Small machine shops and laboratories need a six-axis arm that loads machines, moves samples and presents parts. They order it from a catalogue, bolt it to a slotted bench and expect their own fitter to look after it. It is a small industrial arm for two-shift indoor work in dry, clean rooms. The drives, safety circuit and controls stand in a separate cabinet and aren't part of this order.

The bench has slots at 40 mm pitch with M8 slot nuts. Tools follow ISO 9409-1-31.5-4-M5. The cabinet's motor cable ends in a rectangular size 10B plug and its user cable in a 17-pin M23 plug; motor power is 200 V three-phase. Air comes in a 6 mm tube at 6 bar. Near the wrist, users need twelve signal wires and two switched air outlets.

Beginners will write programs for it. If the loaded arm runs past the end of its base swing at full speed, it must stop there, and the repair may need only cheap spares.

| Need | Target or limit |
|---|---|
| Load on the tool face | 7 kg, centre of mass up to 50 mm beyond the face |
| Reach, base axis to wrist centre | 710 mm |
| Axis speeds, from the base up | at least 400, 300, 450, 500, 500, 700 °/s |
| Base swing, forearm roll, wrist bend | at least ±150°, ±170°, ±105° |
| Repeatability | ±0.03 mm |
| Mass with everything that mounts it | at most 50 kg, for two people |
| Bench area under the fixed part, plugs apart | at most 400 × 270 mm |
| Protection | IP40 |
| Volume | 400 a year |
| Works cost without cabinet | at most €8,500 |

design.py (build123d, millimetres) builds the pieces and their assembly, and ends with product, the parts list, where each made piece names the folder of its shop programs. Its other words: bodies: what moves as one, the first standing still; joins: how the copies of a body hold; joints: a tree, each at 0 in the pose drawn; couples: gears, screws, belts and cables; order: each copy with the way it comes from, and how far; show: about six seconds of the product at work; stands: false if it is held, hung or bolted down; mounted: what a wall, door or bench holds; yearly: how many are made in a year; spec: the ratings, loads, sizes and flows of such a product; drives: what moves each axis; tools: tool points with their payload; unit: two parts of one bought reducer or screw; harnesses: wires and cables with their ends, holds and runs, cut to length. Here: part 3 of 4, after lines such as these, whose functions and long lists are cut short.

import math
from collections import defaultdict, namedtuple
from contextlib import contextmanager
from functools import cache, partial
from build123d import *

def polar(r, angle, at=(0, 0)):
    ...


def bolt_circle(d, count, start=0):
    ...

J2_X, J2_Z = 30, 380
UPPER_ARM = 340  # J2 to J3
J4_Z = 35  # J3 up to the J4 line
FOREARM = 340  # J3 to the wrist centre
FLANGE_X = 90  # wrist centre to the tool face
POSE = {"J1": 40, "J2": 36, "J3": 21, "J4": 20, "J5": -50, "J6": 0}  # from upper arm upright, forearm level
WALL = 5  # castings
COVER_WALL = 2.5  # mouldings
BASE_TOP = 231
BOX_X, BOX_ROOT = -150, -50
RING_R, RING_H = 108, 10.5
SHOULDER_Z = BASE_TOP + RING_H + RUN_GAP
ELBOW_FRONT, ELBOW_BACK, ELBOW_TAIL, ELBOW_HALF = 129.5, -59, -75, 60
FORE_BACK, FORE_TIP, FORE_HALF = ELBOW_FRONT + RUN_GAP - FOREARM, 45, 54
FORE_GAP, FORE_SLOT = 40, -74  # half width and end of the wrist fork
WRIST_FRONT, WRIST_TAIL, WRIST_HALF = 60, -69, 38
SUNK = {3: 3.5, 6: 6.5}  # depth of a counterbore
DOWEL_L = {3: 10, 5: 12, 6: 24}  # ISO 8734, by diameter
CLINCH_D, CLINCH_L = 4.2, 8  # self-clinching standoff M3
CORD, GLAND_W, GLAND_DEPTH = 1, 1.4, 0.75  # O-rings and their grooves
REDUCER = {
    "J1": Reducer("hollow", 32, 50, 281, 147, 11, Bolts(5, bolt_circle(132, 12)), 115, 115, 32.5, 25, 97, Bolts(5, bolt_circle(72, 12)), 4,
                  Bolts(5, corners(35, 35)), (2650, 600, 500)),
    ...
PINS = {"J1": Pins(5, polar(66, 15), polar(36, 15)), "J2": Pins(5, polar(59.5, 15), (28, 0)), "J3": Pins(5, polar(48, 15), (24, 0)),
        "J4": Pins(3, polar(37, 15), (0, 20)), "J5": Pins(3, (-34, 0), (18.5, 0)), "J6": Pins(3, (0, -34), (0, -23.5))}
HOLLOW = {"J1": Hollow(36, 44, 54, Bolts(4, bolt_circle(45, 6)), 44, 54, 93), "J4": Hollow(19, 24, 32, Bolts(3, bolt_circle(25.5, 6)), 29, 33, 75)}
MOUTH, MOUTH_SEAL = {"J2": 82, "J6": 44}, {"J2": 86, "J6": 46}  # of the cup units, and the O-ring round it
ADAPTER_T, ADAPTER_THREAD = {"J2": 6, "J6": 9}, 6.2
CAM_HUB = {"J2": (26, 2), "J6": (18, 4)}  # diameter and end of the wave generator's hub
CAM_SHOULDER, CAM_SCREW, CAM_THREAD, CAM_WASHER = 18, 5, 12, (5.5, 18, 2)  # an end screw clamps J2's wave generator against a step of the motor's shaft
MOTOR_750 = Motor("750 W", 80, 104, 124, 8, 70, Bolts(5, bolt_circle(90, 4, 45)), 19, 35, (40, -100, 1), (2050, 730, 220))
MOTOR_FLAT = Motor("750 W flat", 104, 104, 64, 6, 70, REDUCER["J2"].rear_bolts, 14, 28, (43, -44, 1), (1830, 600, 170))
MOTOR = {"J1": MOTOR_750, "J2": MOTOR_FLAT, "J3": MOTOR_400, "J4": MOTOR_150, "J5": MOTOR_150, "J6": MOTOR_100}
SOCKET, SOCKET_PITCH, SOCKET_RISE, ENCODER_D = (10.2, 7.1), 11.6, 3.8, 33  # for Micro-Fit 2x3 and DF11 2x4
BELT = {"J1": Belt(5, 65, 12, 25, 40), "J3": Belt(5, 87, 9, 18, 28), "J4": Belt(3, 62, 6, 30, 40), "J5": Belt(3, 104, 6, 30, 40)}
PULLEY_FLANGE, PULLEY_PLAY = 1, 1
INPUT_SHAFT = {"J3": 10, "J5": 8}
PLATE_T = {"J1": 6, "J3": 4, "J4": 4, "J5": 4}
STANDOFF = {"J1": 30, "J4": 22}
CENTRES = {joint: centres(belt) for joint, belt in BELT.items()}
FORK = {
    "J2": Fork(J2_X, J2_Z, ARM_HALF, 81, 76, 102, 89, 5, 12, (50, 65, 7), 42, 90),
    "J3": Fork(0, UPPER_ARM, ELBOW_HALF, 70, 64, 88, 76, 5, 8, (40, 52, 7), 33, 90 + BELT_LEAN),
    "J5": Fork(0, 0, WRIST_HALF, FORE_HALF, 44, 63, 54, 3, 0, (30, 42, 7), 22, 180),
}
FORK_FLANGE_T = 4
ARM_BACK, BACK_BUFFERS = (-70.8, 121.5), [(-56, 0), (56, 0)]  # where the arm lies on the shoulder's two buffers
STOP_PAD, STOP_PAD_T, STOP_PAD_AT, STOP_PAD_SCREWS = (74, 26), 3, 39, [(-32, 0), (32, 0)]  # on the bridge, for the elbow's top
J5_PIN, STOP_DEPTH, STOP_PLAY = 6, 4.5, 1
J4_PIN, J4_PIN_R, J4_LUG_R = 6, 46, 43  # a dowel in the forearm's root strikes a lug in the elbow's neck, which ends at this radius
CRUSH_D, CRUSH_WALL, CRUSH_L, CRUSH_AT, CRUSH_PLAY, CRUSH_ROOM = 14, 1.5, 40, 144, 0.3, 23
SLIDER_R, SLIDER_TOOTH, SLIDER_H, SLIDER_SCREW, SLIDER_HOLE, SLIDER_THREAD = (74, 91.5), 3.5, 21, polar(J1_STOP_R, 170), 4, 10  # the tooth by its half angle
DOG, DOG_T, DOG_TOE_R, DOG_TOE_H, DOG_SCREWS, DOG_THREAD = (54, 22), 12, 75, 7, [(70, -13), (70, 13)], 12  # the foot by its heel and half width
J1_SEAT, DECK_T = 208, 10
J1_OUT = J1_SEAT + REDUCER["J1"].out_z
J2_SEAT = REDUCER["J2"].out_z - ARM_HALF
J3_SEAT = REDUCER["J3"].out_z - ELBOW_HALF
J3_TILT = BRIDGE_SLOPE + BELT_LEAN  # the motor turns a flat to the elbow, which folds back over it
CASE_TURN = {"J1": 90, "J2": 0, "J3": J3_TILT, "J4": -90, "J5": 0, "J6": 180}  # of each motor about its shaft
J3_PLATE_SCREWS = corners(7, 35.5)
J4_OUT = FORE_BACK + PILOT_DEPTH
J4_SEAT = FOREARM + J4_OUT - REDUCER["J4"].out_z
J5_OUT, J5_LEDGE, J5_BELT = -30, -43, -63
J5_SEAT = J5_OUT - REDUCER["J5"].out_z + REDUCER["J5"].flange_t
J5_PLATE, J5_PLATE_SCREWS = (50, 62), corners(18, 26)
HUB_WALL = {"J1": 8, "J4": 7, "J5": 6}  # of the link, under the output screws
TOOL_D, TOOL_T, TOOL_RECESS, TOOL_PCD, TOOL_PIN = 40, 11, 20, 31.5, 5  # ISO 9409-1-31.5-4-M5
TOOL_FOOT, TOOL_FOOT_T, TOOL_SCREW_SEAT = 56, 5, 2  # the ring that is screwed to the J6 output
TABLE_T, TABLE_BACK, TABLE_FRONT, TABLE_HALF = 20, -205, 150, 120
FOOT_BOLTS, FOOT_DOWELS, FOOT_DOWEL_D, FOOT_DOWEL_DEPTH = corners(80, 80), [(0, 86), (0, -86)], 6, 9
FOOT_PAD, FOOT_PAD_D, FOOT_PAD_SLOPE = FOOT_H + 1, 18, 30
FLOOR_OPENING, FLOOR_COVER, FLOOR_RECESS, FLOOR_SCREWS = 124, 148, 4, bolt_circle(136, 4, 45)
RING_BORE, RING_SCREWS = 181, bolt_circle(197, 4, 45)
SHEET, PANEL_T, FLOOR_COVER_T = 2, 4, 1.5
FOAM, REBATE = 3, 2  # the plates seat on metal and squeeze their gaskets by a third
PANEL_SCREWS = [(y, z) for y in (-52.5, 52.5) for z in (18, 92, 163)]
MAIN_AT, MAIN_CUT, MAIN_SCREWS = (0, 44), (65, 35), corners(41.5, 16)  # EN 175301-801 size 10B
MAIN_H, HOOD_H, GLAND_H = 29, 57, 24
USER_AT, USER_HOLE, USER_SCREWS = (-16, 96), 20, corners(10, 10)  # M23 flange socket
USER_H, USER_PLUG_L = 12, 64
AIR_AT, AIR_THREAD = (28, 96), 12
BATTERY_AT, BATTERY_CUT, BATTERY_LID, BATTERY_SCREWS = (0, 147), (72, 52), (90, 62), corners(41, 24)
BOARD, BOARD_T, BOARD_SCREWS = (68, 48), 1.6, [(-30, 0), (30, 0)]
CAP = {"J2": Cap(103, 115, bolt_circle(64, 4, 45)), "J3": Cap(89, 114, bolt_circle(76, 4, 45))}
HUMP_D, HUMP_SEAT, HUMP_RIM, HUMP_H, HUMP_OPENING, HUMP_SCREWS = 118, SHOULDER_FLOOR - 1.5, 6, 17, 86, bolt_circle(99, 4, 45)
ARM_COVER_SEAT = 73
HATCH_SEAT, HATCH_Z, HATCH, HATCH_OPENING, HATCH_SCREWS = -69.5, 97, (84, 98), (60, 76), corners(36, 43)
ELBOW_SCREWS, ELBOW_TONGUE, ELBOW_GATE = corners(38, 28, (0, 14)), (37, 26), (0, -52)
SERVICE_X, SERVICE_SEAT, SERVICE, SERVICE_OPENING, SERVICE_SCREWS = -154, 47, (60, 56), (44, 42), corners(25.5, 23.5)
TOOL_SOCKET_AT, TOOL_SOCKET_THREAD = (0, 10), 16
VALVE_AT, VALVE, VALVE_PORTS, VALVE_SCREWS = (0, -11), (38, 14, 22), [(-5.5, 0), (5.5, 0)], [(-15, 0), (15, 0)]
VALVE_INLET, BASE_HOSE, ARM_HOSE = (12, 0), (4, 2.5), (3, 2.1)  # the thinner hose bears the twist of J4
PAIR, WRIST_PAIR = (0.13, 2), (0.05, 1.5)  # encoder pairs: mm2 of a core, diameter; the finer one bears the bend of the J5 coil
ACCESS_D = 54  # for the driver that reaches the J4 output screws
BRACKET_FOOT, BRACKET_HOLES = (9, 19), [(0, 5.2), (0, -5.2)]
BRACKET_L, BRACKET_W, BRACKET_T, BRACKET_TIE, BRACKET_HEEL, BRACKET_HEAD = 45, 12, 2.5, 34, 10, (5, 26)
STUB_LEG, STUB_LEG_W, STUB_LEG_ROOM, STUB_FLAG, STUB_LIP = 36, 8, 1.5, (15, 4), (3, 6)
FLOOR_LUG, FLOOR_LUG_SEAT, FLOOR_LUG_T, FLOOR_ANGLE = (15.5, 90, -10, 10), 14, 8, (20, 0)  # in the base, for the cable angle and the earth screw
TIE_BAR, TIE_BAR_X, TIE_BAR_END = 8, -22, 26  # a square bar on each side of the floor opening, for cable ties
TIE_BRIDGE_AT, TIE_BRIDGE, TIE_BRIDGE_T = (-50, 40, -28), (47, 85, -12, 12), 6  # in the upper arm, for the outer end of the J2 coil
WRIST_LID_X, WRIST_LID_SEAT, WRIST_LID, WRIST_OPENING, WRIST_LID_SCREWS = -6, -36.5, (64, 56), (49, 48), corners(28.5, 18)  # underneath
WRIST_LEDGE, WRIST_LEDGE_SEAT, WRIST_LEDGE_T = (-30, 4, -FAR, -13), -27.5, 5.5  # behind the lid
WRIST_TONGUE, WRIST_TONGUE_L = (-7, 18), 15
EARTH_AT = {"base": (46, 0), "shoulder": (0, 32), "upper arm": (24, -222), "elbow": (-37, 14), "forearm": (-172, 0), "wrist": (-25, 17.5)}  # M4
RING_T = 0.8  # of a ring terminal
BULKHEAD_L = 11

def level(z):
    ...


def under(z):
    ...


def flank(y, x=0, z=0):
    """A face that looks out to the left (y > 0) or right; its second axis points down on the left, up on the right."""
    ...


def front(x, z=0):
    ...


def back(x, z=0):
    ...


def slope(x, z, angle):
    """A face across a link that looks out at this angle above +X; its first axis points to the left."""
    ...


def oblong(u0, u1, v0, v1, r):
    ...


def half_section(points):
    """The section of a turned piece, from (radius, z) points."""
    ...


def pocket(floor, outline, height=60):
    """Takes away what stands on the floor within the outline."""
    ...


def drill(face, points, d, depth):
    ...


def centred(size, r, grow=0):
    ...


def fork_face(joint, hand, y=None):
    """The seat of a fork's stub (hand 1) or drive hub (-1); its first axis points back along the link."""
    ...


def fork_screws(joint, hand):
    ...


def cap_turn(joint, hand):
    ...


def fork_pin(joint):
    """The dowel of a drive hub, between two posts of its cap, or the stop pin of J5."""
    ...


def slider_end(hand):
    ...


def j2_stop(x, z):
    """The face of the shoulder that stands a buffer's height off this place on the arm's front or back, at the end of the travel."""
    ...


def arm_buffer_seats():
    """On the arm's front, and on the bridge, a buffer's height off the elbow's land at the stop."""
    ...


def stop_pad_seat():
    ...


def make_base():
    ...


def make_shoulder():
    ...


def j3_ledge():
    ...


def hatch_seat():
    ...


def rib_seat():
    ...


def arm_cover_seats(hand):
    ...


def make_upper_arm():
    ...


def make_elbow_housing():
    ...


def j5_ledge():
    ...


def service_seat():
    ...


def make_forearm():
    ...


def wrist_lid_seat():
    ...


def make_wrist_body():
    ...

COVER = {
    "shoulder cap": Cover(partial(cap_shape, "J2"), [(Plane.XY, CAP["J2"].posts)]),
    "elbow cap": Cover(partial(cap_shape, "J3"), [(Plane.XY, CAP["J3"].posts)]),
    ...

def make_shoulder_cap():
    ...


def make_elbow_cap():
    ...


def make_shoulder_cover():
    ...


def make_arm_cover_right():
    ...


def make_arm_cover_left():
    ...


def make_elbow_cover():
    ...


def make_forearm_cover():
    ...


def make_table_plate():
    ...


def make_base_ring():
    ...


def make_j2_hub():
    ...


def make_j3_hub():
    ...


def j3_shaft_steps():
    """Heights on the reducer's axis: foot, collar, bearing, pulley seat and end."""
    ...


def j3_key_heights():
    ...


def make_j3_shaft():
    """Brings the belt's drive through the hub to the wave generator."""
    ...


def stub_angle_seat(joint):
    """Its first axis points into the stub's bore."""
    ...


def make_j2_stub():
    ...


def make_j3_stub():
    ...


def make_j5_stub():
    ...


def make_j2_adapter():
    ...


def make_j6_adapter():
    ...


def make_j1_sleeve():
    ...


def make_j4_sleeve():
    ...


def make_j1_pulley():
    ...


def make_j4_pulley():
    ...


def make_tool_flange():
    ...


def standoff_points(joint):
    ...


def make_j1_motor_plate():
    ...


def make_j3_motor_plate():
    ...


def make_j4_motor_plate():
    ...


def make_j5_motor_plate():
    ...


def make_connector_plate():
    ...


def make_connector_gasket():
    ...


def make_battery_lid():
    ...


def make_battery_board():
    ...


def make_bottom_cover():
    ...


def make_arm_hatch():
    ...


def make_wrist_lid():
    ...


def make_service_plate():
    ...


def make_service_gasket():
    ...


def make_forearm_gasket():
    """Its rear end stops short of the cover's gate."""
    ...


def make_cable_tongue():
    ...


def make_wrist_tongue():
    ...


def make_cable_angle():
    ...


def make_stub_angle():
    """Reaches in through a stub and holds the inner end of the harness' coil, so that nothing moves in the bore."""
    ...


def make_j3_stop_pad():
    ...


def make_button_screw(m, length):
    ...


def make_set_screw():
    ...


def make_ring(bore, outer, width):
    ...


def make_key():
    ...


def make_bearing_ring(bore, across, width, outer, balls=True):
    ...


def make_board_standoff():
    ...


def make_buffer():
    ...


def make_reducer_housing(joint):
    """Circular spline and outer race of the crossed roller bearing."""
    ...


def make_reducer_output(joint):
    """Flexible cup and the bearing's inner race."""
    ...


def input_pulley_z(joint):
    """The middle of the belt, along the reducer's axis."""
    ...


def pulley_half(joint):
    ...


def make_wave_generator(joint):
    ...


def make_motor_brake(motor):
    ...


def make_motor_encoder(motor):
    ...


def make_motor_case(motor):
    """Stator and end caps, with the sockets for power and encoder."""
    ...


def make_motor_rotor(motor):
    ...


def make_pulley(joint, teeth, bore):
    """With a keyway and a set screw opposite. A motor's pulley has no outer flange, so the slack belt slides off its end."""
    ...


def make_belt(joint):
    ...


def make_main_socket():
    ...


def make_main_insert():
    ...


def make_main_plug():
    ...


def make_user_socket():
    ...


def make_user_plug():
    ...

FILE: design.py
def make_valve():
    with BuildPart() as valve:
        extrude(centred(VALVE, 1), -VALVE[2])
        drill(Plane.XY, VALVE_PORTS, 5, 6)
        drill(Plane.XY, VALVE_SCREWS, 3, 7)
        drill(under(-VALVE[2]), [VALVE_INLET], ARM_HOSE[0], 8)
        pocket(level(-VALVE[2]), oblong(-3, 3, -2.4, 2.4, 0.3), 4.7)
    return valve.part


def make_air_outlet():
    with BuildPart() as fitting:
        revolve(half_section([(1.2, -4), (2.5, -4), (2.5, 0), (4, 0), (4, 13), (3, 13), (3, 14.5), (4, 14.5), (4, 16), (2, 16), (2, 4), (1.2, 4)]), Axis.Z)
    return fitting.part


def make_access_plug():
    r = ACCESS_D / 2
    with BuildPart() as plug:
        revolve(half_section([(0, 0), (r - 1.5, 0), (r - 1.5, -WALL - 2), (r - 0.3, -WALL - 2), (r + 0.4, -WALL), (r, -WALL),
                              (r, 0), (r + 2, 0), (r + 1.5, 1.5), (0, 1.5)]), Axis.Z)
    return plug.part


# ================================================================ where the copies go, in the order of assembly
# Screws into metal, but for those of covers, are set with medium thread locker, and dowels and stop pins with retaining compound
BASE = Pos(0, 0, TABLE_T) * Rot(0, 0, 90)
SHOULDER = BASE * Rot(0, 0, POSE["J1"])
ARM = SHOULDER * Pos(J2_X, 0, J2_Z) * Rot(0, POSE["J2"], 0)
ELBOW = ARM * Pos(0, 0, UPPER_ARM) * Rot(0, POSE["J3"], 0)
FORE = ELBOW * Pos(FOREARM, 0, J4_Z) * Rot(POSE["J4"], 0, 0)
WRIST = FORE * Rot(0, POSE["J5"], 0)
TOOL = WRIST * Rot(POSE["J6"], 0, 0)
FLIP = Rot(180, 0, 0)

places, bodies, joins, stacks = defaultdict(list), defaultdict(list), [], [[]]


def on(link, face):
    return link * face.location


def up(z):
    return Pos(0, 0, z)


def point(at, *xyz):
    return [round(v, 3) for v in (at * Pos(*(xyz or (0, 0, 0)))).position]


def direction(at, *xyz):
    return [round(v, 6) for v in ((at * Pos(*(xyz or (0, 0, 1)))).position - at.position).normalized()]


def copy_of(piece, body, at):
    places[piece].append(at)
    bodies[body].append(f"{piece}-{len(places[piece])}")
    return bodies[body][-1]


def step(copies, side, travel=180):
    """The copies come in against the Z axis of side."""
    stacks[-1].append({"put": copies, "from": direction(side), "travel": travel} if stacks[-1] else {"put": copies})
    return copies


def fit(piece, body, at, side=None, join=None):
    name, = step([copy_of(piece, body, at)], side or at)
    if join:
        joins.append([name, *join])
    return name


def fit_each(piece, body, at, points):
    return step([copy_of(piece, body, at * Pos(*p)) for p in points], at)


@contextmanager
def bench(name, side):
    """What is fitted within is built aside and goes in as one."""
    stacks.append([])
    yield
    steps = stacks.pop()
    stacks[-1].append({"group": name, "steps": steps})
    step(["@" + name], side, 350)


REDUCER_AT = {
    "J1": BASE * up(J1_SEAT), "J2": on(ARM, flank(J2_SEAT)), "J3": on(ELBOW, flank(J3_SEAT)), "J4": on(ELBOW, front(J4_SEAT, J4_Z)),
    "J5": on(FORE, flank(J5_SEAT)) * FLIP * up(-REDUCER["J5"].flange_t), "J6": on(WRIST, front(WRIST_FRONT)),
}
OUTPUT_AT = {
    "J1": SHOULDER * up(J1_SEAT), "J2": on(SHOULDER, fork_face("J2", -1, -J2_SEAT)), "J3": on(ARM, fork_face("J3", -1, -J3_SEAT)),
    "J4": on(FORE, front(J4_SEAT - FOREARM)), "J5": on(WRIST, flank(J5_OUT)) * FLIP * up(-REDUCER["J5"].out_z), "J6": on(TOOL, front(WRIST_FRONT)),
}
MOTOR_AT = {
    "J3": on(ARM, j3_ledge()) * Rot(0, 0, -J3_TILT), "J5": on(FORE, j5_ledge()),
    **{j: REDUCER_AT[j] * up(-REDUCER[j].depth - ADAPTER_T[j]) for j in ADAPTER_T},
    **{j: REDUCER_AT[j] * Rot(0, 0, way) * Pos(CENTRES[j], 0, -REDUCER[j].depth - STANDOFF[j] - PLATE_T[j]) for j, way in (("J1", 180), ("J4", -90))},
}
CASE_AT = {j: at * Rot(0, 0, CASE_TURN[j]) for j, at in MOTOR_AT.items()}
LINKS = {"J1": ("base", "shoulder"), "J2": ("shoulder", "upper arm"), "J3": ("upper arm", "elbow"), "J4": ("elbow", "forearm"), "J5": ("forearm", "wrist"),
         "J6": ("wrist", "flange")}
MOTOR_LINK = {j: links[j == "J2"] for j, links in LINKS.items()}
LINK_PIECE = {"base": "Base-1", "shoulder": "Shoulder-1", "upper arm": "Upper arm-1", "elbow": "Elbow housing-1", "forearm": "Forearm-1", "wrist": "Wrist body-1",
              "flange": "Tool flange-1"}

EARTH_FACE = {"base": on(BASE, under(FLOOR_LUG_SEAT)), "shoulder": on(SHOULDER, fork_face("J2", 1)) * up(FORK_FLANGE_T), "upper arm": on(ARM, flank(ARM_COVER_SEAT)),
              "elbow": on(ELBOW, back(ELBOW_BACK)), "forearm": on(FORE, flank(FORE_HALF)), "wrist": on(WRIST, under(WRIST_LEDGE_SEAT))}
motors, earth_screws, stub_angles = {}, {}, {}


def fit_reducer(joint, side=None):
    """At J2 and J3 the housing rides on the outer link and the output stands with the inner."""
    housing, output = LINKS[joint][::-1] if joint in ("J2", "J3") else LINKS[joint]
    unit = [copy_of(f"{joint} reducer housing", housing, REDUCER_AT[joint]), copy_of(f"{joint} reducer output", output, OUTPUT_AT[joint])]
    if joint in BELT:
        unit.append(copy_of(f"{joint} wave generator", f"{joint} input", REDUCER_AT[joint]))
    step(unit, side or REDUCER_AT[joint])


def fit_pin(joint, body, face, at, piece=None):
    """A dowel that stands half in each piece."""
    d = PINS[joint].d
    return fit(f"Dowel {d}", body, face * Pos(*at, -DOWEL_L[d] / 2), join=(piece or LINK_PIECE[body], "glue"))


def pin_output(joint, body, piece=None):
    return fit_pin(joint, body, OUTPUT_AT[joint] * up(REDUCER[joint].out_z), PINS[joint].output, piece)


def bolt_reducer(joint, body, length, face=None):
    unit, face = REDUCER[joint], face or REDUCER_AT[joint]
    fit_pin(joint, body, face, PINS[joint].housing)
    fit_each(f"Screw M{unit.bolts.m}x{length}", body, face * up(unit.flange_t), unit.bolts.points)


def fit_motor(joint):
    name, rotor = MOTOR[joint].name, f"{joint} rotor" if joint in BELT else f"{joint} input"
    case, *built_in = (copy_of(f"{part} {name}", MOTOR_LINK[joint], CASE_AT[joint]) for part in ("Motor", "Brake", "Encoder"))
    motors[joint] = [case, copy_of(f"Rotor {name}", rotor, MOTOR_AT[joint])]
    step(motors[joint] + built_in, MOTOR_AT[joint] * FLIP)


def bolt_motor(joint, length):
    motor = MOTOR[joint]
    fit_each(f"Screw M{motor.bolts.m}x{length}", MOTOR_LINK[joint], CASE_AT[joint] * up(-motor.flange_t) * FLIP, [(u, -v) for u, v in motor.bolts.points])


def fit_set_screw(body, at, shaft):
    fit("Set screw", body, on(at, back(-shaft / 2 - 4)))


def build_belt_motor(joint, length):
    fit_motor(joint)
    fit(f"{joint} motor plate", MOTOR_LINK[joint], MOTOR_AT[joint])
    bolt_motor(joint, length)
    fit(f"{joint} motor pulley", f"{joint} rotor", belt_at(joint))
    fit_set_screw(f"{joint} rotor", belt_at(joint), MOTOR[joint].shaft)


def build_direct_drive(joint, length):
    motor, unit, body = MOTOR[joint], REDUCER[joint], MOTOR_LINK[joint]
    fit_motor(joint)
    fit(f"O-ring {motor.pilot}", body, MOTOR_AT[joint] * up(GLAND_DEPTH / 2))
    fit(f"{joint} adapter", body, MOTOR_AT[joint])
    if motor.bolts != unit.rear_bolts:
        bolt_motor(joint, 10)
    fit(f"{joint} wave generator", f"{joint} input", REDUCER_AT[joint])
    if motor is MOTOR_FLAT:
        hub_end = REDUCER_AT[joint] * up(CAM_HUB[joint][1])
        fit("End washer", f"{joint} input", hub_end)
        fit("End screw with thread lock", f"{joint} input", hub_end * up(CAM_WASHER[2]))
    fit_set_screw(f"{joint} input", REDUCER_AT[joint] * up(CAM_HUB[joint][1] - 3.5), motor.shaft)
    fit(f"O-ring {MOUTH_SEAL[joint]}", body, REDUCER_AT[joint] * up(GLAND_DEPTH / 2 - unit.depth))
    fit_reducer(joint)
    if motor.bolts == unit.rear_bolts:
        bolt_motor(joint, length)
    else:
        fit_each(f"Screw M{unit.rear_bolts.m}x{length}", body, MOTOR_AT[joint] * FLIP, unit.rear_bolts.points)


def build_hollow_drive(joint, length):
    unit, bolts, rear = REDUCER[joint], HOLLOW[joint].bolts, REDUCER_AT[joint] * FLIP
    fit_reducer(joint)
    fit(f"{joint} pulley", f"{joint} input", pulley_at(joint), rear)
    fit_each(f"Screw M{bolts.m}x{length}", f"{joint} input", pulley_at(joint) * FLIP * up(pulley_half(joint) - PULLEY_FLANGE), bolts.points)
    fit_each(f"{joint} standoff", MOTOR_LINK[joint], rear * up(unit.depth), unit.rear_bolts.points)


def pulley_at(joint):
    return REDUCER_AT[joint] * up(input_pulley_z(joint))


def belt_at(joint):
    return MOTOR_AT[joint] * up((MOTOR_AT[joint].inverse() * pulley_at(joint)).position.Z)


def fit_belt(joint):
    stacks[-1].append({"put": [copy_of(f"{joint} belt", MOTOR_LINK[joint], belt_at(joint))], "in_place": "wound"})


def follow(at, *moves):
    """The last piece came in by these straight moves, listed from its place outward."""
    stacks[-1][-1] = {"put": stacks[-1][-1]["put"], "path": [[round(b - a, 3) for a, b in zip(point(at), point(at, *move))] for move in moves]}


def fit_key(z):
    fit("Key", "J3 input", REDUCER_AT["J3"] * up(z))
    follow(REDUCER_AT["J3"], (5, 0, 0), (0, 0, 100))


def fit_hub(joint, link):
    fork, bolts, body, at = FORK[joint], REDUCER[joint].out_bolts, LINKS[joint][0], on(link, fork_face(joint, -1))
    if joint == "J3":
        with bench("J3 shaft", at):
            fit("J3 shaft", "J3 input", REDUCER_AT[joint])
            fit_key(j3_key_heights()[0])
        with bench("J3 hub", at):
            fit("J3 hub", body, at)
            race = REDUCER_AT[joint] * up(j3_shaft_steps()[2])
            outer, inner = step([copy_of("Shaft bearing outer", body, race), copy_of("Shaft bearing inner", "J3 input", race)], at * FLIP)
            # The key drives the wave generator; retaining compound takes up its play, and the shaft is drawn by its end thread.
            joins.extend([[outer, "J3 hub-1", "press"], [inner, "J3 shaft-1", "press"], ["J3 shaft-1", "J3 wave generator-1", "glue"]])
        fit_key(j3_key_heights()[1])
    else:
        fit(f"{joint} hub", body, at)
    pin_output(joint, body, f"{joint} hub-1")
    fit("Dowel 5", body, at * Pos(*fork_pin(joint), FORK_FLANGE_T - DOWEL_L[5]), join=(LINK_PIECE[body], "glue"))
    fit_each(f"Screw M{bolts.m}x16", body, at * up(FORK_FLANGE_T - bolts.m - 0.5), bolts.points)
    screw = "Low screw" if joint in BELT else "Screw"  # the belt runs over the heads
    fit_each(f"{screw} M{fork.m}x12", body, at * up(FORK_FLANGE_T), fork_screws(joint, -1))


def fit_bracket(piece, body, at, length, *moves):
    name = fit(piece, body, at)
    if moves:
        follow(at, *moves)
    fit_each(f"Screw M3x{length}", body, at * up(BRACKET_T), BRACKET_HOLES)
    return name, at


def fit_stub(joint, link):
    fork, (body, carried), at = FORK[joint], LINKS[joint], on(link, fork_face(joint, 1))
    race = at * up(fork.half - fork.seat - fork.bearing[2])
    with bench(f"{joint} stub", at):  # the bearing is pressed on by its inner ring, and comes out with the stub
        stub = fit(f"{joint} stub", body, at)
        _, inner = step([copy_of(f"{joint} bearing outer", carried, race), copy_of(f"{joint} bearing inner", body, race)], at * FLIP)
        joins.append([stub, inner, "press"])
    fit_each(f"Screw M{fork.m}x12", body, at * up(FORK_FLANGE_T), fork_screws(joint, 1))
    under_wall = [(0, 0, 6), (-50, 0, 0), (0, 0, 80)] if joint in CAP else []
    tongue = fit_bracket("Cable tongue", body, at * Pos(fork.pcd / 2, 0, FORK_FLANGE_T), 6, *under_wall)
    foot = on(at, stub_angle_seat(joint))  # the angle is dipped in at the middle of the bore and pushed to its wall
    if joint == "J3":  # the elbow has room for the longer one
        upside_down = foot * up(BRACKET_T) * FLIP
        stub_angles[joint] = fit("Cable angle", body, upside_down), upside_down
        follow(foot, (0, 0, 0.5), (14, 0, 0), (0, 0, 90))
        fit_each("Screw M3x8", body, foot * up(BRACKET_T), BRACKET_HOLES)
    else:
        stub_angles[joint] = fit_bracket("Stub angle", body, foot, 8, (0, 0, 0.5), (8, 5.5, 0), (0, 0, 80))
    return tongue


def fit_earth(link, rings=2):
    at = EARTH_FACE[link] * Pos(*EARTH_AT[link], rings * RING_T)
    fit("Earth lock washer", link, at)
    earth_screws[link] = fit("Earth screw", link, at * up(0.5))


def last_fitted():
    return stacks[-1][-1]["put"][-1]


def fit_cover(piece, body, at, seats):
    fit(piece, body, at, on(at, seats[0][0]))
    for face, screws in seats:
        fit_each("Cover screw", body, on(at, face) * up(COVER_WALL), screws)


# ---- base and J1; the arm is built on a stand that leaves its underside open
PANEL = on(BASE, back(BOX_X - PANEL_T))
laid = {}
fit("Base", "base", BASE)
with bench("J1 reducer", BASE):
    build_hollow_drive("J1", 20)
bolt_reducer("J1", "base", 20)
with bench("J1 motor", PANEL):
    build_belt_motor("J1", 16)
fit_belt("J1")
fit_each("Screw M5x16", "base", MOTOR_AT["J1"] * FLIP, standoff_points("J1"))
BASE_ANGLE = BASE * Pos(*FLOOR_ANGLE, FLOOR_LUG_SEAT - BRACKET_T) * Rot(0, 0, 180)
BASE_TIE = fit("Cable angle", "base", BASE_ANGLE, BASE_ANGLE * FLIP), BASE_ANGLE
fit_each("Screw M3x10", "base", BASE_ANGLE * FLIP, BRACKET_HOLES)
DECK = BASE * up(J1_SEAT)
with bench("J1 stop", DECK):
    fit("J1 stop slider", "base", DECK)
    for hand in (1, -1):
        fit("Screw M6x8", "base", on(DECK, slider_end(hand)))
        fit("J1 crush tube", "base", on(DECK, slider_end(hand)))
fit("Screw M3x16", "base", DECK * Pos(*SLIDER_SCREW, CRUSH_D - SUNK[3]))
fit("Base ring", "base", BASE * up(BASE_TOP))
fit_each("Screw M3x12", "base", BASE * up(BASE_TOP + RING_H - 4), RING_SCREWS)

# ---- shoulder and J2
fit("J1 sleeve", "shoulder", SHOULDER * up(J1_OUT))
with bench("shoulder", SHOULDER):
    fit("Shoulder", "shoulder", SHOULDER)
    fit("J1 stop dog", "shoulder", on(SHOULDER, under(SHOULDER_Z)))
    fit_each("Screw M6x16", "shoulder", on(SHOULDER, under(SHOULDER_Z)) * up(DOG_T - SUNK[6]), DOG_SCREWS)
    fit_each("Buffer", "shoulder", on(SHOULDER, j2_stop(*ARM_BACK)), BACK_BUFFERS)
pin_output("J1", "shoulder")
fit_each("Screw M5x16", "shoulder", SHOULDER * up(J1_OUT + HUB_WALL["J1"]), REDUCER["J1"].out_bolts.points)
laid["base"] = last_fitted()  # up through J1 and out at the left cheek
fit_earth("base", rings=1)
fit_cover("Shoulder cover", "shoulder", SHOULDER * up(HUMP_SEAT), COVER["shoulder"].seats)
with bench("upper arm", ARM):
    fit("Upper arm", "upper arm", ARM)
    with bench("J2 drive", REDUCER_AT["J2"]):  # it is changed with the upper arm unplugged and lifted out of its fork
        build_direct_drive("J2", 20)
    bolt_reducer("J2", "upper arm", 20)
    for piece, face in zip(("Hard buffer", "Buffer"), arm_buffer_seats()):
        fit(piece, "upper arm", on(ARM, face))
    fit("J3 stop pad", "upper arm", on(ARM, stop_pad_seat()))
    fit_each("Button screw M3x8", "upper arm", on(ARM, stop_pad_seat()) * up(STOP_PAD_T), STOP_PAD_SCREWS)
    HATCH_AT = on(ARM, hatch_seat())
    ARM_TIE = fit_bracket("Cable angle", "upper arm", on(ARM, rib_seat()) * Rot(0, 0, 180), 8)
fit_hub("J2", SHOULDER)
SHOULDER_TIE = fit_stub("J2", SHOULDER)

# ---- elbow with the J4 drive, and J3
with bench("elbow", ARM):
    fit("Elbow housing", "elbow", ELBOW)
    with bench("J4 reducer", REDUCER_AT["J4"]):
        build_hollow_drive("J4", 12)
    bolt_reducer("J4", "elbow", 16)
    with bench("J4 motor", REDUCER_AT["J4"] * FLIP):
        build_belt_motor("J4", 10)
    fit_belt("J4")
    fit_each("Screw M3x10", "elbow", MOTOR_AT["J4"] * FLIP, standoff_points("J4"))
    fit_reducer("J3")
    bolt_reducer("J3", "elbow", 16)
    ELBOW_TIE = fit_bracket("Cable tongue", "elbow", on(ELBOW, back(ELBOW_BACK)) * Pos(*ELBOW_TONGUE) * Rot(0, 0, 180), 8)
fit_hub("J3", ARM)
CHEEK_TIE = fit_stub("J3", ARM)
fit("J3 pulley", "J3 input", pulley_at("J3"))
fit("Washer", "J3 input", pulley_at("J3") * up(pulley_half("J3")))
fit("Screw M4x8", "J3 input", pulley_at("J3") * up(pulley_half("J3") + 1))
with bench("J3 motor", MOTOR_AT["J3"]):
    build_belt_motor("J3", 12)
fit_belt("J3")
fit_each("Screw M4x12", "upper arm", CASE_AT["J3"] * up(PLATE_T["J3"]), J3_PLATE_SCREWS)
laid["upper arm"] = last_fitted()
fit_earth("shoulder")

# ---- forearm, J5 and J6
fit("J4 sleeve", "forearm", on(FORE, front(J4_OUT)))
FORE_HUB = on(FORE, front(J4_OUT + HUB_WALL["J4"]))
with bench("forearm", FORE_HUB):
    fit("Forearm", "forearm", FORE)
    fit(f"Dowel {J4_PIN}", "forearm", on(FORE, back(FORE_BACK)) * Pos(0, -J4_PIN_R, -DOWEL_L[J4_PIN] / 2), join=("Forearm-1", "glue"))
pin_output("J4", "forearm")
ROLL_BOLTS = REDUCER["J4"].out_bolts.points  # the lower two also hold a cable angle
FORE_ANGLE = FORE_HUB * Pos(0, ROLL_BOLTS[8][1]) * Rot(0, 0, 90)
fit_each("Screw M3x12", "forearm", FORE_HUB, ROLL_BOLTS[:8] + ROLL_BOLTS[10:])
FORE_TIE = fit_bracket("Cable angle", "forearm", FORE_ANGLE, 14)
fit("Access plug", "forearm", on(FORE, front(FORE_SLOT)), join=("Forearm-1", "snap"))
with bench("wrist body", FORE_HUB):
    fit("Wrist body", "wrist", WRIST)
    fit_pin("J5", "wrist", on(WRIST, flank(J5_OUT)), PINS["J5"].output)
fit_reducer("J5", REDUCER_AT["J5"] * FLIP)
bolt_reducer("J5", "forearm", 12, on(FORE, flank(J5_SEAT)))
fit_each("Screw M3x10", "wrist", OUTPUT_AT["J5"] * up(REDUCER["J5"].out_z + HUB_WALL["J5"]), REDUCER["J5"].out_bolts.points)
fit(f"Dowel {J5_PIN}", "forearm", on(FORE, fork_face("J5", 1)) * Pos(*fork_pin("J5"), FORK_FLANGE_T - DOWEL_L[J5_PIN]), join=("Forearm-1", "glue"))
WRIST_TIE = fit_stub("J5", FORE)
laid["fork"] = last_fitted()  # tied and coiled through the wrist's open nose
fit("J5 pulley", "J5 input", pulley_at("J5"), MOTOR_AT["J5"])
fit_set_screw("J5 input", pulley_at("J5"), INPUT_SHAFT["J5"])
with bench("J5 motor", MOTOR_AT["J5"]):
    build_belt_motor("J5", 10)
fit_belt("J5")
fit_each("Screw M3x10", "forearm", MOTOR_AT["J5"] * up(PLATE_T["J5"]), J5_PLATE_SCREWS)
with bench("J6 drive", REDUCER_AT["J6"]):
    build_direct_drive("J6", 14)
bolt_reducer("J6", "wrist", 12)
J6_TIE = fit_bracket("Wrist tongue", "wrist", EARTH_FACE["wrist"] * Pos(*WRIST_TONGUE) * Rot(0, 0, -90), 8)
laid["wrist"] = last_fitted()
for link in ("upper arm", "elbow", "forearm"):
    fit_earth(link)
fit_earth("wrist", rings=1)
TOOL_FACE = on(TOOL, front(FLANGE_X))
fit("Tool flange", "flange", TOOL_FACE * up(-TOOL_T))
pin_output("J6", "flange")
fit_each("Screw M3x8", "flange", TOOL_FACE * up(TOOL_SCREW_SEAT - TOOL_T), REDUCER["J6"].out_bolts.points)

# ---- service plate, connector plate and batteries
SERVICE_TOP = on(FORE, service_seat()) * up(SHEET)
VALVE_TOP = SERVICE_TOP * Pos(*VALVE_AT, -SHEET)
TOOL_SOCKET_TAIL = SERVICE_TOP * Pos(*TOOL_SOCKET_AT, -BULKHEAD_L) * FLIP
fit("Service gasket", "forearm", on(FORE, service_seat()) * up(-REBATE), join=("Forearm-1", "glue"))  # all gaskets are self-adhesive
with bench("service plate", SERVICE_TOP):
    fit("Service plate", "forearm", SERVICE_TOP * up(-SHEET))
    fit("Tool socket", "forearm", SERVICE_TOP * Pos(*TOOL_SOCKET_AT))
    fit("Tool socket nut", "forearm", SERVICE_TOP * Pos(*TOOL_SOCKET_AT, -SHEET) * FLIP)
    fit("Valve", "forearm", VALVE_TOP, VALVE_TOP * FLIP)
    fit_each("Button screw M3x8", "forearm", VALVE_TOP * up(SHEET), VALVE_SCREWS)
    fit_each("Air outlet", "forearm", VALVE_TOP, VALVE_PORTS)
fit_each("Button screw M3x8", "forearm", SERVICE_TOP, SERVICE_SCREWS)
MAIN, USER, AIR, LID = (PANEL * Pos(*at) for at in (MAIN_AT, USER_AT, AIR_AT, BATTERY_AT))
fit("Connector gasket", "base", on(BASE, back(BOX_X + REBATE)), join=("Base-1", "glue"))
with bench("connector plate", PANEL):
    fit("Connector plate", "base", PANEL * up(-PANEL_T))
    step([copy_of("Main socket", "base", MAIN), copy_of("Main insert", "base", MAIN)], PANEL)
    fit_each("Screw M4x8", "base", MAIN * up(4), MAIN_SCREWS)
    fit("User socket", "base", USER)
    fit_each("Screw M3x6", "base", USER * up(2.5), USER_SCREWS)
    fit("Air inlet", "base", AIR)
    fit("Air inlet nut", "base", AIR * up(-PANEL_T) * FLIP)
fit_each("Button screw M4x10", "base", PANEL, PANEL_SCREWS)
BOARD_AT = LID * FLIP * up(CLINCH_L - SHEET)
with bench("battery lid", PANEL):
    fit("Battery lid", "base", LID)
    for standoff in step([copy_of("Board standoff", "base", LID * FLIP * Pos(*p, -SHEET)) for p in BOARD_SCREWS], PANEL):
        joins.append([standoff, "Battery lid-1", "press"])
    fit("Battery board", "base", BOARD_AT)
    fit_each("Screw M3x6", "base", BOARD_AT * up(BOARD_T), BOARD_SCREWS)
fit_each("Button screw M3x5", "base", LID * up(SHEET), BATTERY_SCREWS)
fit("Main plug", "base", MAIN * up(MAIN_H))
fit("User plug", "base", USER * up(USER_H))

# ---- covers
for hand in (1, -1):
    fit_cover("Shoulder cap", "shoulder", on(SHOULDER, fork_face("J2", hand)) * up(FORK_FLANGE_T), COVER["shoulder cap"].seats)
    fit_cover("Elbow cap", "upper arm", on(ARM, fork_face("J3", hand)) * up(FORK_FLANGE_T) * Rot(0, 0, cap_turn("J3", hand)), COVER["elbow cap"].seats)
    fit_cover("Arm cover left" if hand > 0 else "Arm cover right", "upper arm", ARM, arm_cover_seats(hand))
    fit("Forearm gasket", "forearm", on(FORE, flank(hand * FORE_HALF)), join=("Forearm-1", "glue"))
    fit_cover("Forearm cover", "forearm", on(FORE, flank(hand * FORE_HALF)), COVER["forearm"].seats)
fit_cover("Elbow cover", "elbow", ELBOW, COVER["elbow"].seats)
fit("Arm hatch", "upper arm", HATCH_AT)
fit_each("Button screw M3x8", "upper arm", HATCH_AT * up(SHEET), HATCH_SCREWS)
fit("Wrist lid", "wrist", on(WRIST, wrist_lid_seat()))
fit_each("Button screw M3x8", "wrist", on(WRIST, wrist_lid_seat()) * up(SHEET), WRIST_LID_SCREWS)
fit("Bottom cover", "base", on(BASE, under(FLOOR_RECESS)))
fit_each("Button screw M3x8", "base", on(BASE, under(FLOOR_RECESS - FLOOR_COVER_T)), FLOOR_SCREWS)

# ---- the finished arm is set on its plate, which is screwed to the table first
with bench("table plate", BASE * FLIP):
    fit("Table plate", "base", BASE)
    for dowel in fit_each(f"Dowel {FOOT_DOWEL_D}", "base", BASE * up(FOOT_DOWEL_DEPTH - DOWEL_L[FOOT_DOWEL_D]), FOOT_DOWELS):
        joins.append([dowel, "Table plate-1", "glue"])
for x, y in FOOT_BOLTS:
    fit("Screw M10x35", "base", BASE * Pos(x, y, FOOT_PAD))
    follow(BASE, (0, 0, 40), (0, 2 * y, 0))


# ================================================================ wiring
# The drives, the 24 V supply and the two-channel stop circuit, which cuts motor power and brakes together, stand in the cabinet.
# Rail             Source                         Current                      Load and way
# 200 V, 3 phases  one servo drive for each axis  4.5 A (J1, J2), 2.6 A (J3),  each motor: U, V, W and earth from the main connector
#                                                 1.4 A (J4, J5), 0.9 A (J6)
# 24 V brakes      brake output of each drive     0.4 A each                   each brake: a pair in its motor's power plug
# 5 V encoders     feedback port of each drive    0.15 A each                  each encoder: a supply pair, a data pair and its screen
# 3.6 V backup     battery board in the base      0.1 mA in all                each encoder: a pair from the board
# 24 V tool        user outputs of the cabinet    0.5 A a wire                 valve coil and tool socket from the round connector
# Air, 6 bar       inlet on the connector plate                                4 mm hose, then 3 mm from the upper arm on, to the valve, which exhausts into the arm
# Earth            both earth contacts of the main connector's frame           a screw on every link, by leads that pass no plug pair
# The cabinet fuses each rail and earths the screens; the cells have their fuses on the board. All single wires are fine-stranded
# and insulated for 600 V, as are the power plugs. They cross J1 and J4 along the axis, loose and greased, so that each twists by itself.
# J2, J3 and J5 are too short for twist: there the bundle is braided, lies still in the stub, and winds and unwinds in a flat coil behind it.
# Three harnesses part at plug pairs and a reducing push-in hose union, under the left covers of upper arm and forearm.
PHASE = {"J1": (20, 4.5), "J2": (20, 4.5), "J3": (22, 2.6), "J4": (24, 1.4), "J5": (24, 1.4), "J6": (26, 0.9)}  # AWG, A
TOOL_COLOURS = "brown blue white green pink yellow black grey red violet orange white".split()
ON_HEAD = BRACKET_L - BRACKET_HEAD[0] / 2
POWER_PINS, SIGNAL_PINS, BACKUP_PINS = 6, 5, 2  # for each axis
FRAME_PINS = 67, 68
TOOL_PLUGS = {name: ("PicoBlade 6", FORE * Pos(-174, y, 8)) for name, y in (("tool A", 20), ("tool B", 30))}  # small enough to pass J4
ARM_PLUGS = {"arm power": ("Micro-Fit 2x9", ARM * Pos(-22, 72, 208)), "arm signal": ("DF11 2x11", ARM * Pos(-22, 81, 208)),
             "arm tool": ("DF11 2x7", ARM * Pos(-22, 89, 208)), "arm air": ("fitting", ARM * Pos(-42, 82, 204))}
WRIST_PLUGS = {"wrist power": ("Micro-Fit 2x3", on(FORE, front(-112, 27)) * Pos(61, 0)), "wrist signal": ("DF11 2x4", on(FORE, front(-112, -27)) * Pos(61, 0))}


def end_on(piece, by, at, **more):
    """A wire end that leaves along the Z axis of at."""
    return {"on": piece, "by": by, "at": point(at), "out": direction(at), "row": direction(at, 1, 0, 0), **more}


def motor_ends(*joints, **more):
    ends = {}
    for joint in joints:
        rise, mouth, way = MOTOR[joint].socket
        for plug, by, hand in (("power", "Micro-Fit 2x3", -1), ("encoder", "DF11 2x4", 1)):
            at = CASE_AT[joint] * Pos(hand * SOCKET_PITCH / 2, rise + SOCKET_RISE, mouth) * Rot(90 - 90 * way, 0, 0)
            ends[f"{joint} {plug}"] = end_on(motors[joint][0], by, at, keyed=f"sleeve marked {joint}", **more)
    return ends


def earth_end(link, way, ring=0):
    at = EARTH_FACE[link] * Pos(*EARTH_AT[link], ring * RING_T) * Rot(0, 0, way)
    return {"on": earth_screws[link], "by": "ring M4", "at": point(at), "out": direction(at, 1, 0, 0), "row": direction(at), "after": earth_screws[link]}


def inline_ends(plugs, body, other, turn=Pos(), **more):
    return {name: {"by": by, "body": body, "at": point(at), "out": direction(at * turn), "row": direction(at, 1, 0, 0), "keyed": f"sleeve marked {name}",
                   "mates": f"{other}.{name}", **more} for name, (by, at) in plugs.items()}


def tie(bracket, at, along, **more):
    name, place = bracket
    return {"tie": name, "at": point(place, *at), "along": direction(place, *along), **more}


def led(link, *points):
    return [point(link, *p) for p in points]


def stub_tie(joint, r, along, **more):
    """For a bundle of radius r, that far along the flag."""
    return tie(stub_angles[joint], (BRACKET_HEEL + r, -along, STUB_FLAG[1] / 2 - STUB_LEG), (0, -1, 0), **more)


def coiled(link, y, inner, outer, centre=(0, 0), count=16):
    """A flat spiral round the link's axis; its ends are (radius, angle)."""
    turns = (polar(*(a + (b - a) * k / (count - 1) for a, b in zip(inner, outer)), centre) for k in range(count))
    return led(link, *((x, y, z) for x, z in turns))


def braided(*via):
    return {"via": list(via), "cover": "braid"}


def flex(gauge, colour):
    return f"AWG{gauge} {colour} PTFE flex 600 V"


def axis_stations(joint):
    """From the connector plate to the motor: the plugs of power, signal and backup, each with the number of pins before this axis' own."""
    k = list(MOTOR).index(joint)
    pairs = [("arm power", "arm signal", k - 3)] * (k >= 3) + [("wrist power", "wrist signal", 0)] * (joint == "J6") + [(f"{joint} power", f"{joint} encoder", 0)]
    main, signals = k * (POWER_PINS + SIGNAL_PINS), SIGNAL_PINS + BACKUP_PINS
    return [[("main", main), ("main", main + POWER_PINS), ("battery", k * BACKUP_PINS)],
            *([(power, n * POWER_PINS), (signal, n * signals), (signal, n * signals + SIGNAL_PINS)] for power, signal, n in pairs)]


def axis_wires(joint, leg):
    gauge, amps = PHASE[joint]
    power = [("U", gauge, "red", amps), ("V", gauge, "white", amps), ("W", gauge, "black", amps), ("PE", gauge, "green-yellow", 0),
             ("BRAKE+", 26, "yellow", 0.4), ("BRAKE-", 26, "blue", 0.4)]
    supply = [("5V", 26, "orange", 0.15), ("0V", 26, "grey", 0.15)]
    backup = [(joint.replace("J", "BAT"), 26, "pink", 0.001), ("GND", 26, "brown", 0.001)]
    return [[net if group is backup else f"{joint}_{net}", f"{a}.{i + n}", f"{b}.{k + n}", flex(size, colour), load]
            for group, (a, i), (b, k) in zip((power, supply, backup), *axis_stations(joint)[leg:leg + 2]) for n, (net, size, colour, load) in enumerate(group, 1)]


def data_pair(joint, leg, size=PAIR):
    """The screen's drain wire has its own contact in every plug."""
    (a, i), (b, k) = (signal for _, signal, _ in axis_stations(joint)[leg:leg + 2])
    cores = [("D+", "blue", 0.02), ("D-", "violet", 0.02), ("SCREEN", "black", 0)]
    area, d = size
    return {"kind": f"2x{area} screened twisted pair robot cable, thin FEP", "d": d, "from": a, "to": b,
            "cores": [[f"{joint}_{net}", f"{i + n}", f"{k + n}", colour, load] for n, (net, colour, load) in enumerate(cores, 3)]}


def user_wires(start, end):
    nets = [*((f"TOOL{n}", colour, 0.5) for n, colour in enumerate(TOOL_COLOURS, 1)), ("VALVE+", "red", 0.02), ("VALVE-", "black", 0.02)]
    return [[net, a, b, flex(28, colour), load] for (net, colour, load), a, b in zip(nets, start, end)]


def pins(count, *plugs):
    return [f"{plug}.{n + 1}" for plug in plugs for n in range(count)]


def bond(start, end):
    return ["PE", f"{start}.1", f"{end}.1", flex(18, "green-yellow")]


def hose(start, end, d, bore):
    return {"kind": f"PU hose {d}x{bore}", "d": d, "from": start, "to": end}


def cabinet_cable(plug, gland, kind, d):
    """The first stretch of a ready-made cable to the cabinet."""
    return {"name": plug.replace("plug", "cable"), "runs": [["plug", 121, "cabinet"]],
            "ends": {"plug": end_on(f"{plug}-1", "mould", gland), "cabinet": {"by": "open", "at": point(gland, 0, -10, 120), "out": direction(gland, 0, 0.2, -1)}},
            "cables": [{"kind": kind, "d": d, "from": "plug", "to": "cabinet"}]}


harnesses = [{
    "name": "Base",
    "after": laid["base"],
    "ends": {
        "main": end_on("Main socket-1", "heavy-duty 68", MAIN * up(4) * FLIP, drawn="Main insert-1", amps=10),
        "user": end_on("User socket-1", "solder", USER * up(-6) * FLIP, pins={f"{n}": point(USER, *p, -6) for n, p in enumerate(bolt_circle(13, 14), 1)}),
        "air": end_on("Air inlet-1", "fitting", AIR * up(-BULKHEAD_L) * FLIP),
        "battery": {"board": "Battery board-1", "ref": "J1"},
        "base earth": earth_end("base", 90),
        "shoulder earth": earth_end("shoulder", 0),
        "shoulder bond": earth_end("shoulder", 30, 1),
        "arm earth": earth_end("upper arm", 90),
        **motor_ends("J1"),
        **motor_ends("J2", "J3", after=laid["upper arm"]),
        **inline_ends(ARM_PLUGS, "upper arm", "Arm", FLIP, after=laid["wrist"]),
    },
    "holds": {
        "box": {"at": point(BASE, -100, -48, 60), "along": direction(BASE, 1, 0, -0.4)},
        **{name: tie(("Base-1", BASE), (TIE_BAR_X, hand * 38, FLOOR_LUG_SEAT + TIE_BAR / 2 + r), (1, -0.4 * hand, 0))
           for name, hand, r in (("floor left", 1, 6.3), ("floor right", -1, 4.2))},
        "base": tie(BASE_TIE, (BRACKET_HEEL + 7.5, 0, BRACKET_TIE + 2), (0, 0, 1)),
        "shoulder": tie(SHOULDER_TIE, (BRACKET_TIE, 0, BRACKET_T + 7), (-1, 0, 0), after=laid["upper arm"]),
        "J2": stub_tie("J2", 6.5, 7, after=laid["upper arm"]),
        "bridge": tie(("Upper arm-1", on(ARM, slope(*TIE_BRIDGE_AT))), (TIE_BRIDGE[0] + TIE_BRIDGE_T / 2, 0, 6.5), (0, 1, 0), after=laid["upper arm"]),
        "arm": tie(ARM_TIE, (BRACKET_HEEL + 7, 9.5, ON_HEAD), (0, 1, 0), after=laid["upper arm"]),
    },

    "runs": [
        braided("main", 188, *led(BASE, (-133, 20, 52), (-118, 46, 72), (-88, 49, 66), (-55, 49, 30)), "floor left", 66, "base"),
        braided("user", 125, *led(BASE, (-130, 0, 108), (-128, -36, 84)), "box"),
        ["air", 85, *led(BASE, (-124, -32, 76), (-126, -44, 62)), "box"],
        braided("battery", 140, *led(BASE, (-130, -24, 128), (-128, -44, 94)), "box"),
        braided("box", 92, "floor right", 68, "base"),
        ["base earth", 100, *led(BASE, (30, -30, 14), (4, -18, 20)), "base"],
        *(["base", 100, *led(BASE, (-4, y, 76), (-28, y, 76)), f"J1 {plug}"] for y, plug in ((12, "power"), (-12, "encoder"))),
        ["base", 400, *led(BASE, (0, 0, 150), (0, 0, 225)), *led(SHOULDER, (-6, -8, 256), (-8, 10, 270), (-6, 40, 256), (8, 68, 254), (26, 88, 272)), "shoulder"],
        *(["shoulder", free, *led(SHOULDER, (J2_X - x, 95, 335)), end] for free, x, end in ((85, 22, "shoulder earth"), (100, 34, "shoulder bond"))),
        braided("shoulder", 126, *led(SHOULDER, (J2_X + 3, 99, 350), (J2_X + 9, 88, 372), (J2_X + 9, 64, 375)), "J2"),
        braided("J2", 300, *coiled(ARM, 51, (24, -140), (46, -540)), "bridge"),
        braided("bridge", 66, "arm"),
        ["arm", 148, *led(ARM, (-8, 62, 140), (18, 80, 175)), "arm earth"],
        *(["arm", 148, *led(ARM, (x - 24, 14, 126), (x - 15, -6, 100), (x, -6, 60)), f"J2 {plug}"] for x, plug in ((-5, "power"), (5, "encoder"))),
        *(["arm", 140, *led(ARM, (-8, 58, 140), (2, 78, z)), f"J3 {plug}"] for z, plug in ((184, "power"), (174, "encoder"))),
        *(["arm", 130, *led(ARM, (-26, 60, 142)), point(at, 0, 0, -32), name] for name, (_, at) in ARM_PLUGS.items()),
    ],
    "wires": [
        *(wire for joint in MOTOR for wire in axis_wires(joint, 0)),
        *user_wires(pins(14, "user"), pins(14, "arm tool")),
        *(["PE", f"main.{pin}", f"{link} earth.1", flex(16, "green-yellow")] for pin, link in zip(FRAME_PINS, ("base", "shoulder"))),
        bond("shoulder bond", "arm earth"),
    ],
    "cables": [*(data_pair(joint, 0) for joint in MOTOR), hose("air", "arm air", *BASE_HOSE)],
}, {
    "name": "Arm",
    "after": laid["wrist"],
    "ends": {
        **inline_ends(ARM_PLUGS, "upper arm", "Base"),
        "arm bond": earth_end("upper arm", -150, 1),
        "elbow earth": earth_end("elbow", -20),
        "elbow bond": earth_end("elbow", 20, 1),
        "forearm earth": earth_end("forearm", -20),
        **motor_ends("J4", "J5"),
        **inline_ends(TOOL_PLUGS, "forearm", "Tool lead", FLIP),
        **inline_ends(WRIST_PLUGS, "forearm", "Wrist", FLIP),
        "coil": end_on("Valve-1", "JST PH 2", VALVE_TOP * up(-VALVE[2]) * FLIP),
        "valve": end_on("Valve-1", "fitting", VALVE_TOP * Pos(*VALVE_INLET, -VALVE[2]) * FLIP),
    },
    "holds": {
        "cheek": tie(CHEEK_TIE, (BRACKET_TIE, 0, BRACKET_T + 7.5), (-1, 0, 0)),
        "J3": tie(stub_angles["J3"], (BRACKET_HEEL + 5.5, -9.5, ON_HEAD), (0, -1, 0)),
        "elbow": tie(ELBOW_TIE, (BRACKET_TIE, 0, -6), (-1, 0, 0)),
        "forearm": tie(FORE_TIE, (BRACKET_HEEL + 5.5, 0, BRACKET_TIE + 2), (0, 0, 1)),
    },
    "runs": [
        *([name, free, "cheek"] for name, free in zip(ARM_PLUGS, (58, 60, 60, 76))),
        ["arm bond", 55, "cheek"],
        braided("cheek", 130, *led(ARM, (-2, 87, 305), (4, 84, 330), (9, 58, 344)), "J3"),
        braided("J3", 320, *coiled(ELBOW, 38, (26, 165), (62, 450)), *led(ELBOW, (-38, 30, 42)), "elbow"),
        *(["elbow", free, *led(ELBOW, (x, 12, z)), end] for free, x, z, end in ((48, -50, 16, "elbow earth"), (32, -61, 24, "elbow bond"))),
        *(["elbow", 140, *led(ELBOW, (-48, -26, 6), (-44, -25, -26), (x - 8, -20, -42)), f"J4 {plug}"] for x, plug in ((-2, "power"), (-4, "encoder"))),
        ["elbow", 362, *led(ELBOW, (-40, -27, 46), (-26, -28, 76), (-28, 10, 78), (-22, 16, 48), (8, 0, 36), (55, 0, J4_Z), (135, 0, J4_Z)), "forearm"],
        *(["forearm", 105, *led(FORE, (-142, 12, -14), (-164, y, -18)), name] for name, y in zip(TOOL_PLUGS, (20, 30))),
        ["forearm", 92, *led(FORE, (-142, -12, 2)), "coil"],
        ["forearm", 122, *led(FORE, (-134, -8, -14), (-148, -18, -30), (-156, -16, -8)), "valve"],
        *(["forearm", 100, *led(FORE, (-138, 0, -16), (x, 6, -27)), f"J5 {plug}"] for x, plug in ((-108, "power"), (-118, "encoder"))),
        ["forearm", 90, *led(FORE, (-142, 24, 4), (-146, 52, 8)), "forearm earth"],
        *(["forearm", 105, *led(FORE, (-140, 20, z / 2), (-142, 50, z)), name] for name, z in zip(WRIST_PLUGS, (22, -22))),
    ],
    "wires": [
        *(wire for joint in ("J4", "J5", "J6") for wire in axis_wires(joint, 1)),
        *user_wires(pins(14, "arm tool"), pins(6, *TOOL_PLUGS) + pins(2, "coil")),
        bond("arm bond", "elbow earth"),
        bond("elbow bond", "forearm earth"),
    ],
    "cables": [*(data_pair(joint, 1) for joint in ("J4", "J5", "J6")), hose("arm air", "valve", *ARM_HOSE)],
}, {
    "name": "Wrist",
    "after": laid["fork"],
    "ends": {
        **inline_ends(WRIST_PLUGS, "forearm", "Arm", after=laid["wrist"]),
        "forearm bond": earth_end("forearm", 20, 1),
        "wrist earth": earth_end("wrist", -82),
        **motor_ends("J6", after=laid["wrist"]),
    },
    "holds": {
        "fork": tie(WRIST_TIE, (BRACKET_TIE, 0, BRACKET_T + 3), (-1, 0, 0)),
        "J5": stub_tie("J5", 3, 6),
        "wrist": tie(J6_TIE, (WRIST_TONGUE_L + 2.8, 9.5, BRACKET_T), (0, -1, 0), after=laid["wrist"]),
    },
    "runs": [
        *([name, 58, "fork"] for name in WRIST_PLUGS),
        ["forearm bond", 120, *led(FORE, (-130, 58, -18), (-103, 56, -22)), "fork"],
        braided("fork", 100, *led(FORE, (-24, 65, 0), (-5, 47, 5)), "J5"),
        braided("J5", 230, *coiled(WRIST, 24, (26, -95), (40, -365), (-10, 2)), *led(WRIST, (26, 17, -22), (17, 6, -30)), "wrist"),
        *(["wrist", free, f"J6 {plug}"] for free, plug in ((33, "power"), (37, "encoder"))),
        ["wrist", 32, *led(WRIST, (-19, 1, -30)), "wrist earth"],
    ],
    "wires": [*axis_wires("J6", 2), bond("forearm bond", "wrist earth")],
    "cables": [data_pair("J6", 2, WRIST_PAIR)],
}, {
    "name": "Tool lead",
    "after": laid["wrist"],
    "ends": {
        "socket": end_on("Tool socket-1", "solder", TOOL_SOCKET_TAIL, pins={f"{n}": point(TOOL_SOCKET_TAIL, *p, 0) for n, p in enumerate(bolt_circle(9, 12), 1)}),
        **inline_ends(TOOL_PLUGS, "forearm", "Arm"),
    },
    "runs": [["socket", 60, name] for name in TOOL_PLUGS],
    "wires": user_wires(pins(6, *TOOL_PLUGS), pins(12, "socket")),
}, cabinet_cable("Main plug", MAIN * up(MAIN_H + HOOD_H + GLAND_H), "62x0.5 screened cable", 18),
   cabinet_cable("User plug", USER * up(USER_H + USER_PLUG_L), "14x0.25 screened cable", 9)]


# ================================================================ assembly
def copies(piece, shape):
    return [at * shape for at in places[piece]]


if __name__ == "__main__":
    assembly = Compound(children=[
        *copies("Table plate", make_table_plate()),  # Table plate
        *copies("Base", make_base()),  # Base
        *copies("Buffer", make_buffer()),  # Buffer
        *copies("Hard buffer", make_buffer()),  # Hard buffer
        *copies("J1 pulley", make_j1_pulley()),  # J1 pulley
        *copies("J1 motor plate", make_j1_motor_plate()),  # J1 motor plate
        *copies("Set screw", make_set_screw()),  # Set screw
        *copies("Cable angle", make_cable_angle()),  # Cable angle
        *copies("Bottom cover", make_bottom_cover()),  # Bottom cover
        *copies("Base ring", make_base_ring()),  # Base ring
        *copies("J1 sleeve", make_j1_sleeve()),  # J1 sleeve
        *copies("Shoulder", make_shoulder()),  # Shoulder
        *copies("Shoulder cover", make_shoulder_cover()),  # Shoulder cover
        *copies("Upper arm", make_upper_arm()),  # Upper arm
        *copies("J2 adapter", make_j2_adapter()),  # J2 adapter
        *copies("J2 hub", make_j2_hub()),  # J2 hub
        *copies("J2 stub", make_j2_stub()),  # J2 stub
        *copies("Cable tongue", make_cable_tongue()),  # Cable tongue
        *copies("Stub angle", make_stub_angle()),  # Stub angle
        *copies("Elbow housing", make_elbow_housing()),  # Elbow housing
        *copies("J4 pulley", make_j4_pulley()),  # J4 pulley
        *copies("J4 motor plate", make_j4_motor_plate()),  # J4 motor plate
        *copies("J3 stop pad", make_j3_stop_pad()),  # J3 stop pad
        *copies("J3 shaft", make_j3_shaft()),  # J3 shaft
        *copies("Key", make_key()),  # Key
        *copies("J3 hub", make_j3_hub()),  # J3 hub
        *copies("J3 stub", make_j3_stub()),  # J3 stub
        *copies("J3 motor plate", make_j3_motor_plate()),  # J3 motor plate
        *copies("J4 sleeve", make_j4_sleeve()),  # J4 sleeve
        *copies("Forearm", make_forearm()),  # Forearm
        *copies("Access plug", make_access_plug()),  # Access plug
        *copies("Wrist body", make_wrist_body()),  # Wrist body
        *copies("Wrist lid", make_wrist_lid()),  # Wrist lid
        *copies("Wrist tongue", make_wrist_tongue()),  # Wrist tongue
        *copies("J5 stub", make_j5_stub()),  # J5 stub
        *copies("J5 motor plate", make_j5_motor_plate()),  # J5 motor plate
        *copies("J6 adapter", make_j6_adapter()),  # J6 adapter
        *copies("Tool flange", make_tool_flange()),  # Tool flange
        *copies("Service gasket", make_service_gasket()),  # Service gasket
        *copies("Service plate", make_service_plate()),  # Service plate
        *copies("Valve", make_valve()),  # Valve
        *copies("Air outlet", make_air_outlet()),  # Air outlet
        *copies("Connector gasket", make_connector_gasket()),  # Connector gasket
        *copies("Connector plate", make_connector_plate()),  # Connector plate
        *copies("Main socket", make_main_socket()),  # Main socket
        *copies("Main insert", make_main_insert()),  # Main insert
        *copies("User socket", make_user_socket()),  # User socket
        *copies("Battery lid", make_battery_lid()),  # Battery lid
        *copies("Board standoff", make_board_standoff()),  # Board standoff
        *copies("Battery board", make_battery_board()),  # Battery board
        *copies("Main plug", make_main_plug()),  # Main plug
        *copies("User plug", make_user_plug()),  # User plug
        *copies("Shoulder cap", make_shoulder_cap()),  # Shoulder cap
        *copies("Elbow cap", make_elbow_cap()),  # Elbow cap
        *copies("Arm cover left", make_arm_cover_left()),  # Arm cover left
        *copies("Forearm gasket", make_forearm_gasket()),  # Forearm gasket
        *copies("Forearm cover", make_forearm_cover()),  # Forearm cover
        *copies("Arm cover right", make_arm_cover_right()),  # Arm cover right
        *copies("Elbow cover", make_elbow_cover()),  # Elbow cover
        *copies("Arm hatch", make_arm_hatch()),  # Arm hatch
        *copies("J1 reducer housing", make_reducer_housing("J1")),  # J1 reducer housing
        *copies("J1 reducer output", make_reducer_output("J1")),  # J1 reducer output
        *copies("J1 wave generator", make_wave_generator("J1")),  # J1 wave generator
        *copies("Motor 750 W", make_motor_case(MOTOR_750)),  # Motor 750 W
        *copies("Brake 750 W", make_motor_brake(MOTOR_750)),  # Brake 750 W
        *copies("Encoder 750 W", make_motor_encoder(MOTOR_750)),  # Encoder 750 W
        *copies("Rotor 750 W", make_motor_rotor(MOTOR_750)),  # Rotor 750 W
        *copies("J1 motor pulley", make_pulley("J1", BELT["J1"].driver, MOTOR["J1"].shaft)),  # J1 motor pulley
        *copies("J1 belt", make_belt("J1")),  # J1 belt
        *copies("Motor 750 W flat", make_motor_case(MOTOR_FLAT)),  # Motor 750 W flat
        *copies("Brake 750 W flat", make_motor_brake(MOTOR_FLAT)),  # Brake 750 W flat
        *copies("Encoder 750 W flat", make_motor_encoder(MOTOR_FLAT)),  # Encoder 750 W flat
        *copies("Rotor 750 W flat", make_motor_rotor(MOTOR_FLAT)),  # Rotor 750 W flat
        *copies("J2 wave generator", make_wave_generator("J2")),  # J2 wave generator
        *copies("End washer", make_ring(*CAM_WASHER)),  # End washer
        *copies("End screw with thread lock", make_button_screw(CAM_SCREW, CAM_THREAD)),  # End screw with thread lock
        *copies("J2 reducer housing", make_reducer_housing("J2")),  # J2 reducer housing
        *copies("J2 reducer output", make_reducer_output("J2")),  # J2 reducer output
        *copies("J2 bearing outer", make_bearing_ring(*FORK["J2"].bearing, outer=True)),  # J2 bearing outer
        *copies("J2 bearing inner", make_bearing_ring(*FORK["J2"].bearing, outer=False)),  # J2 bearing inner
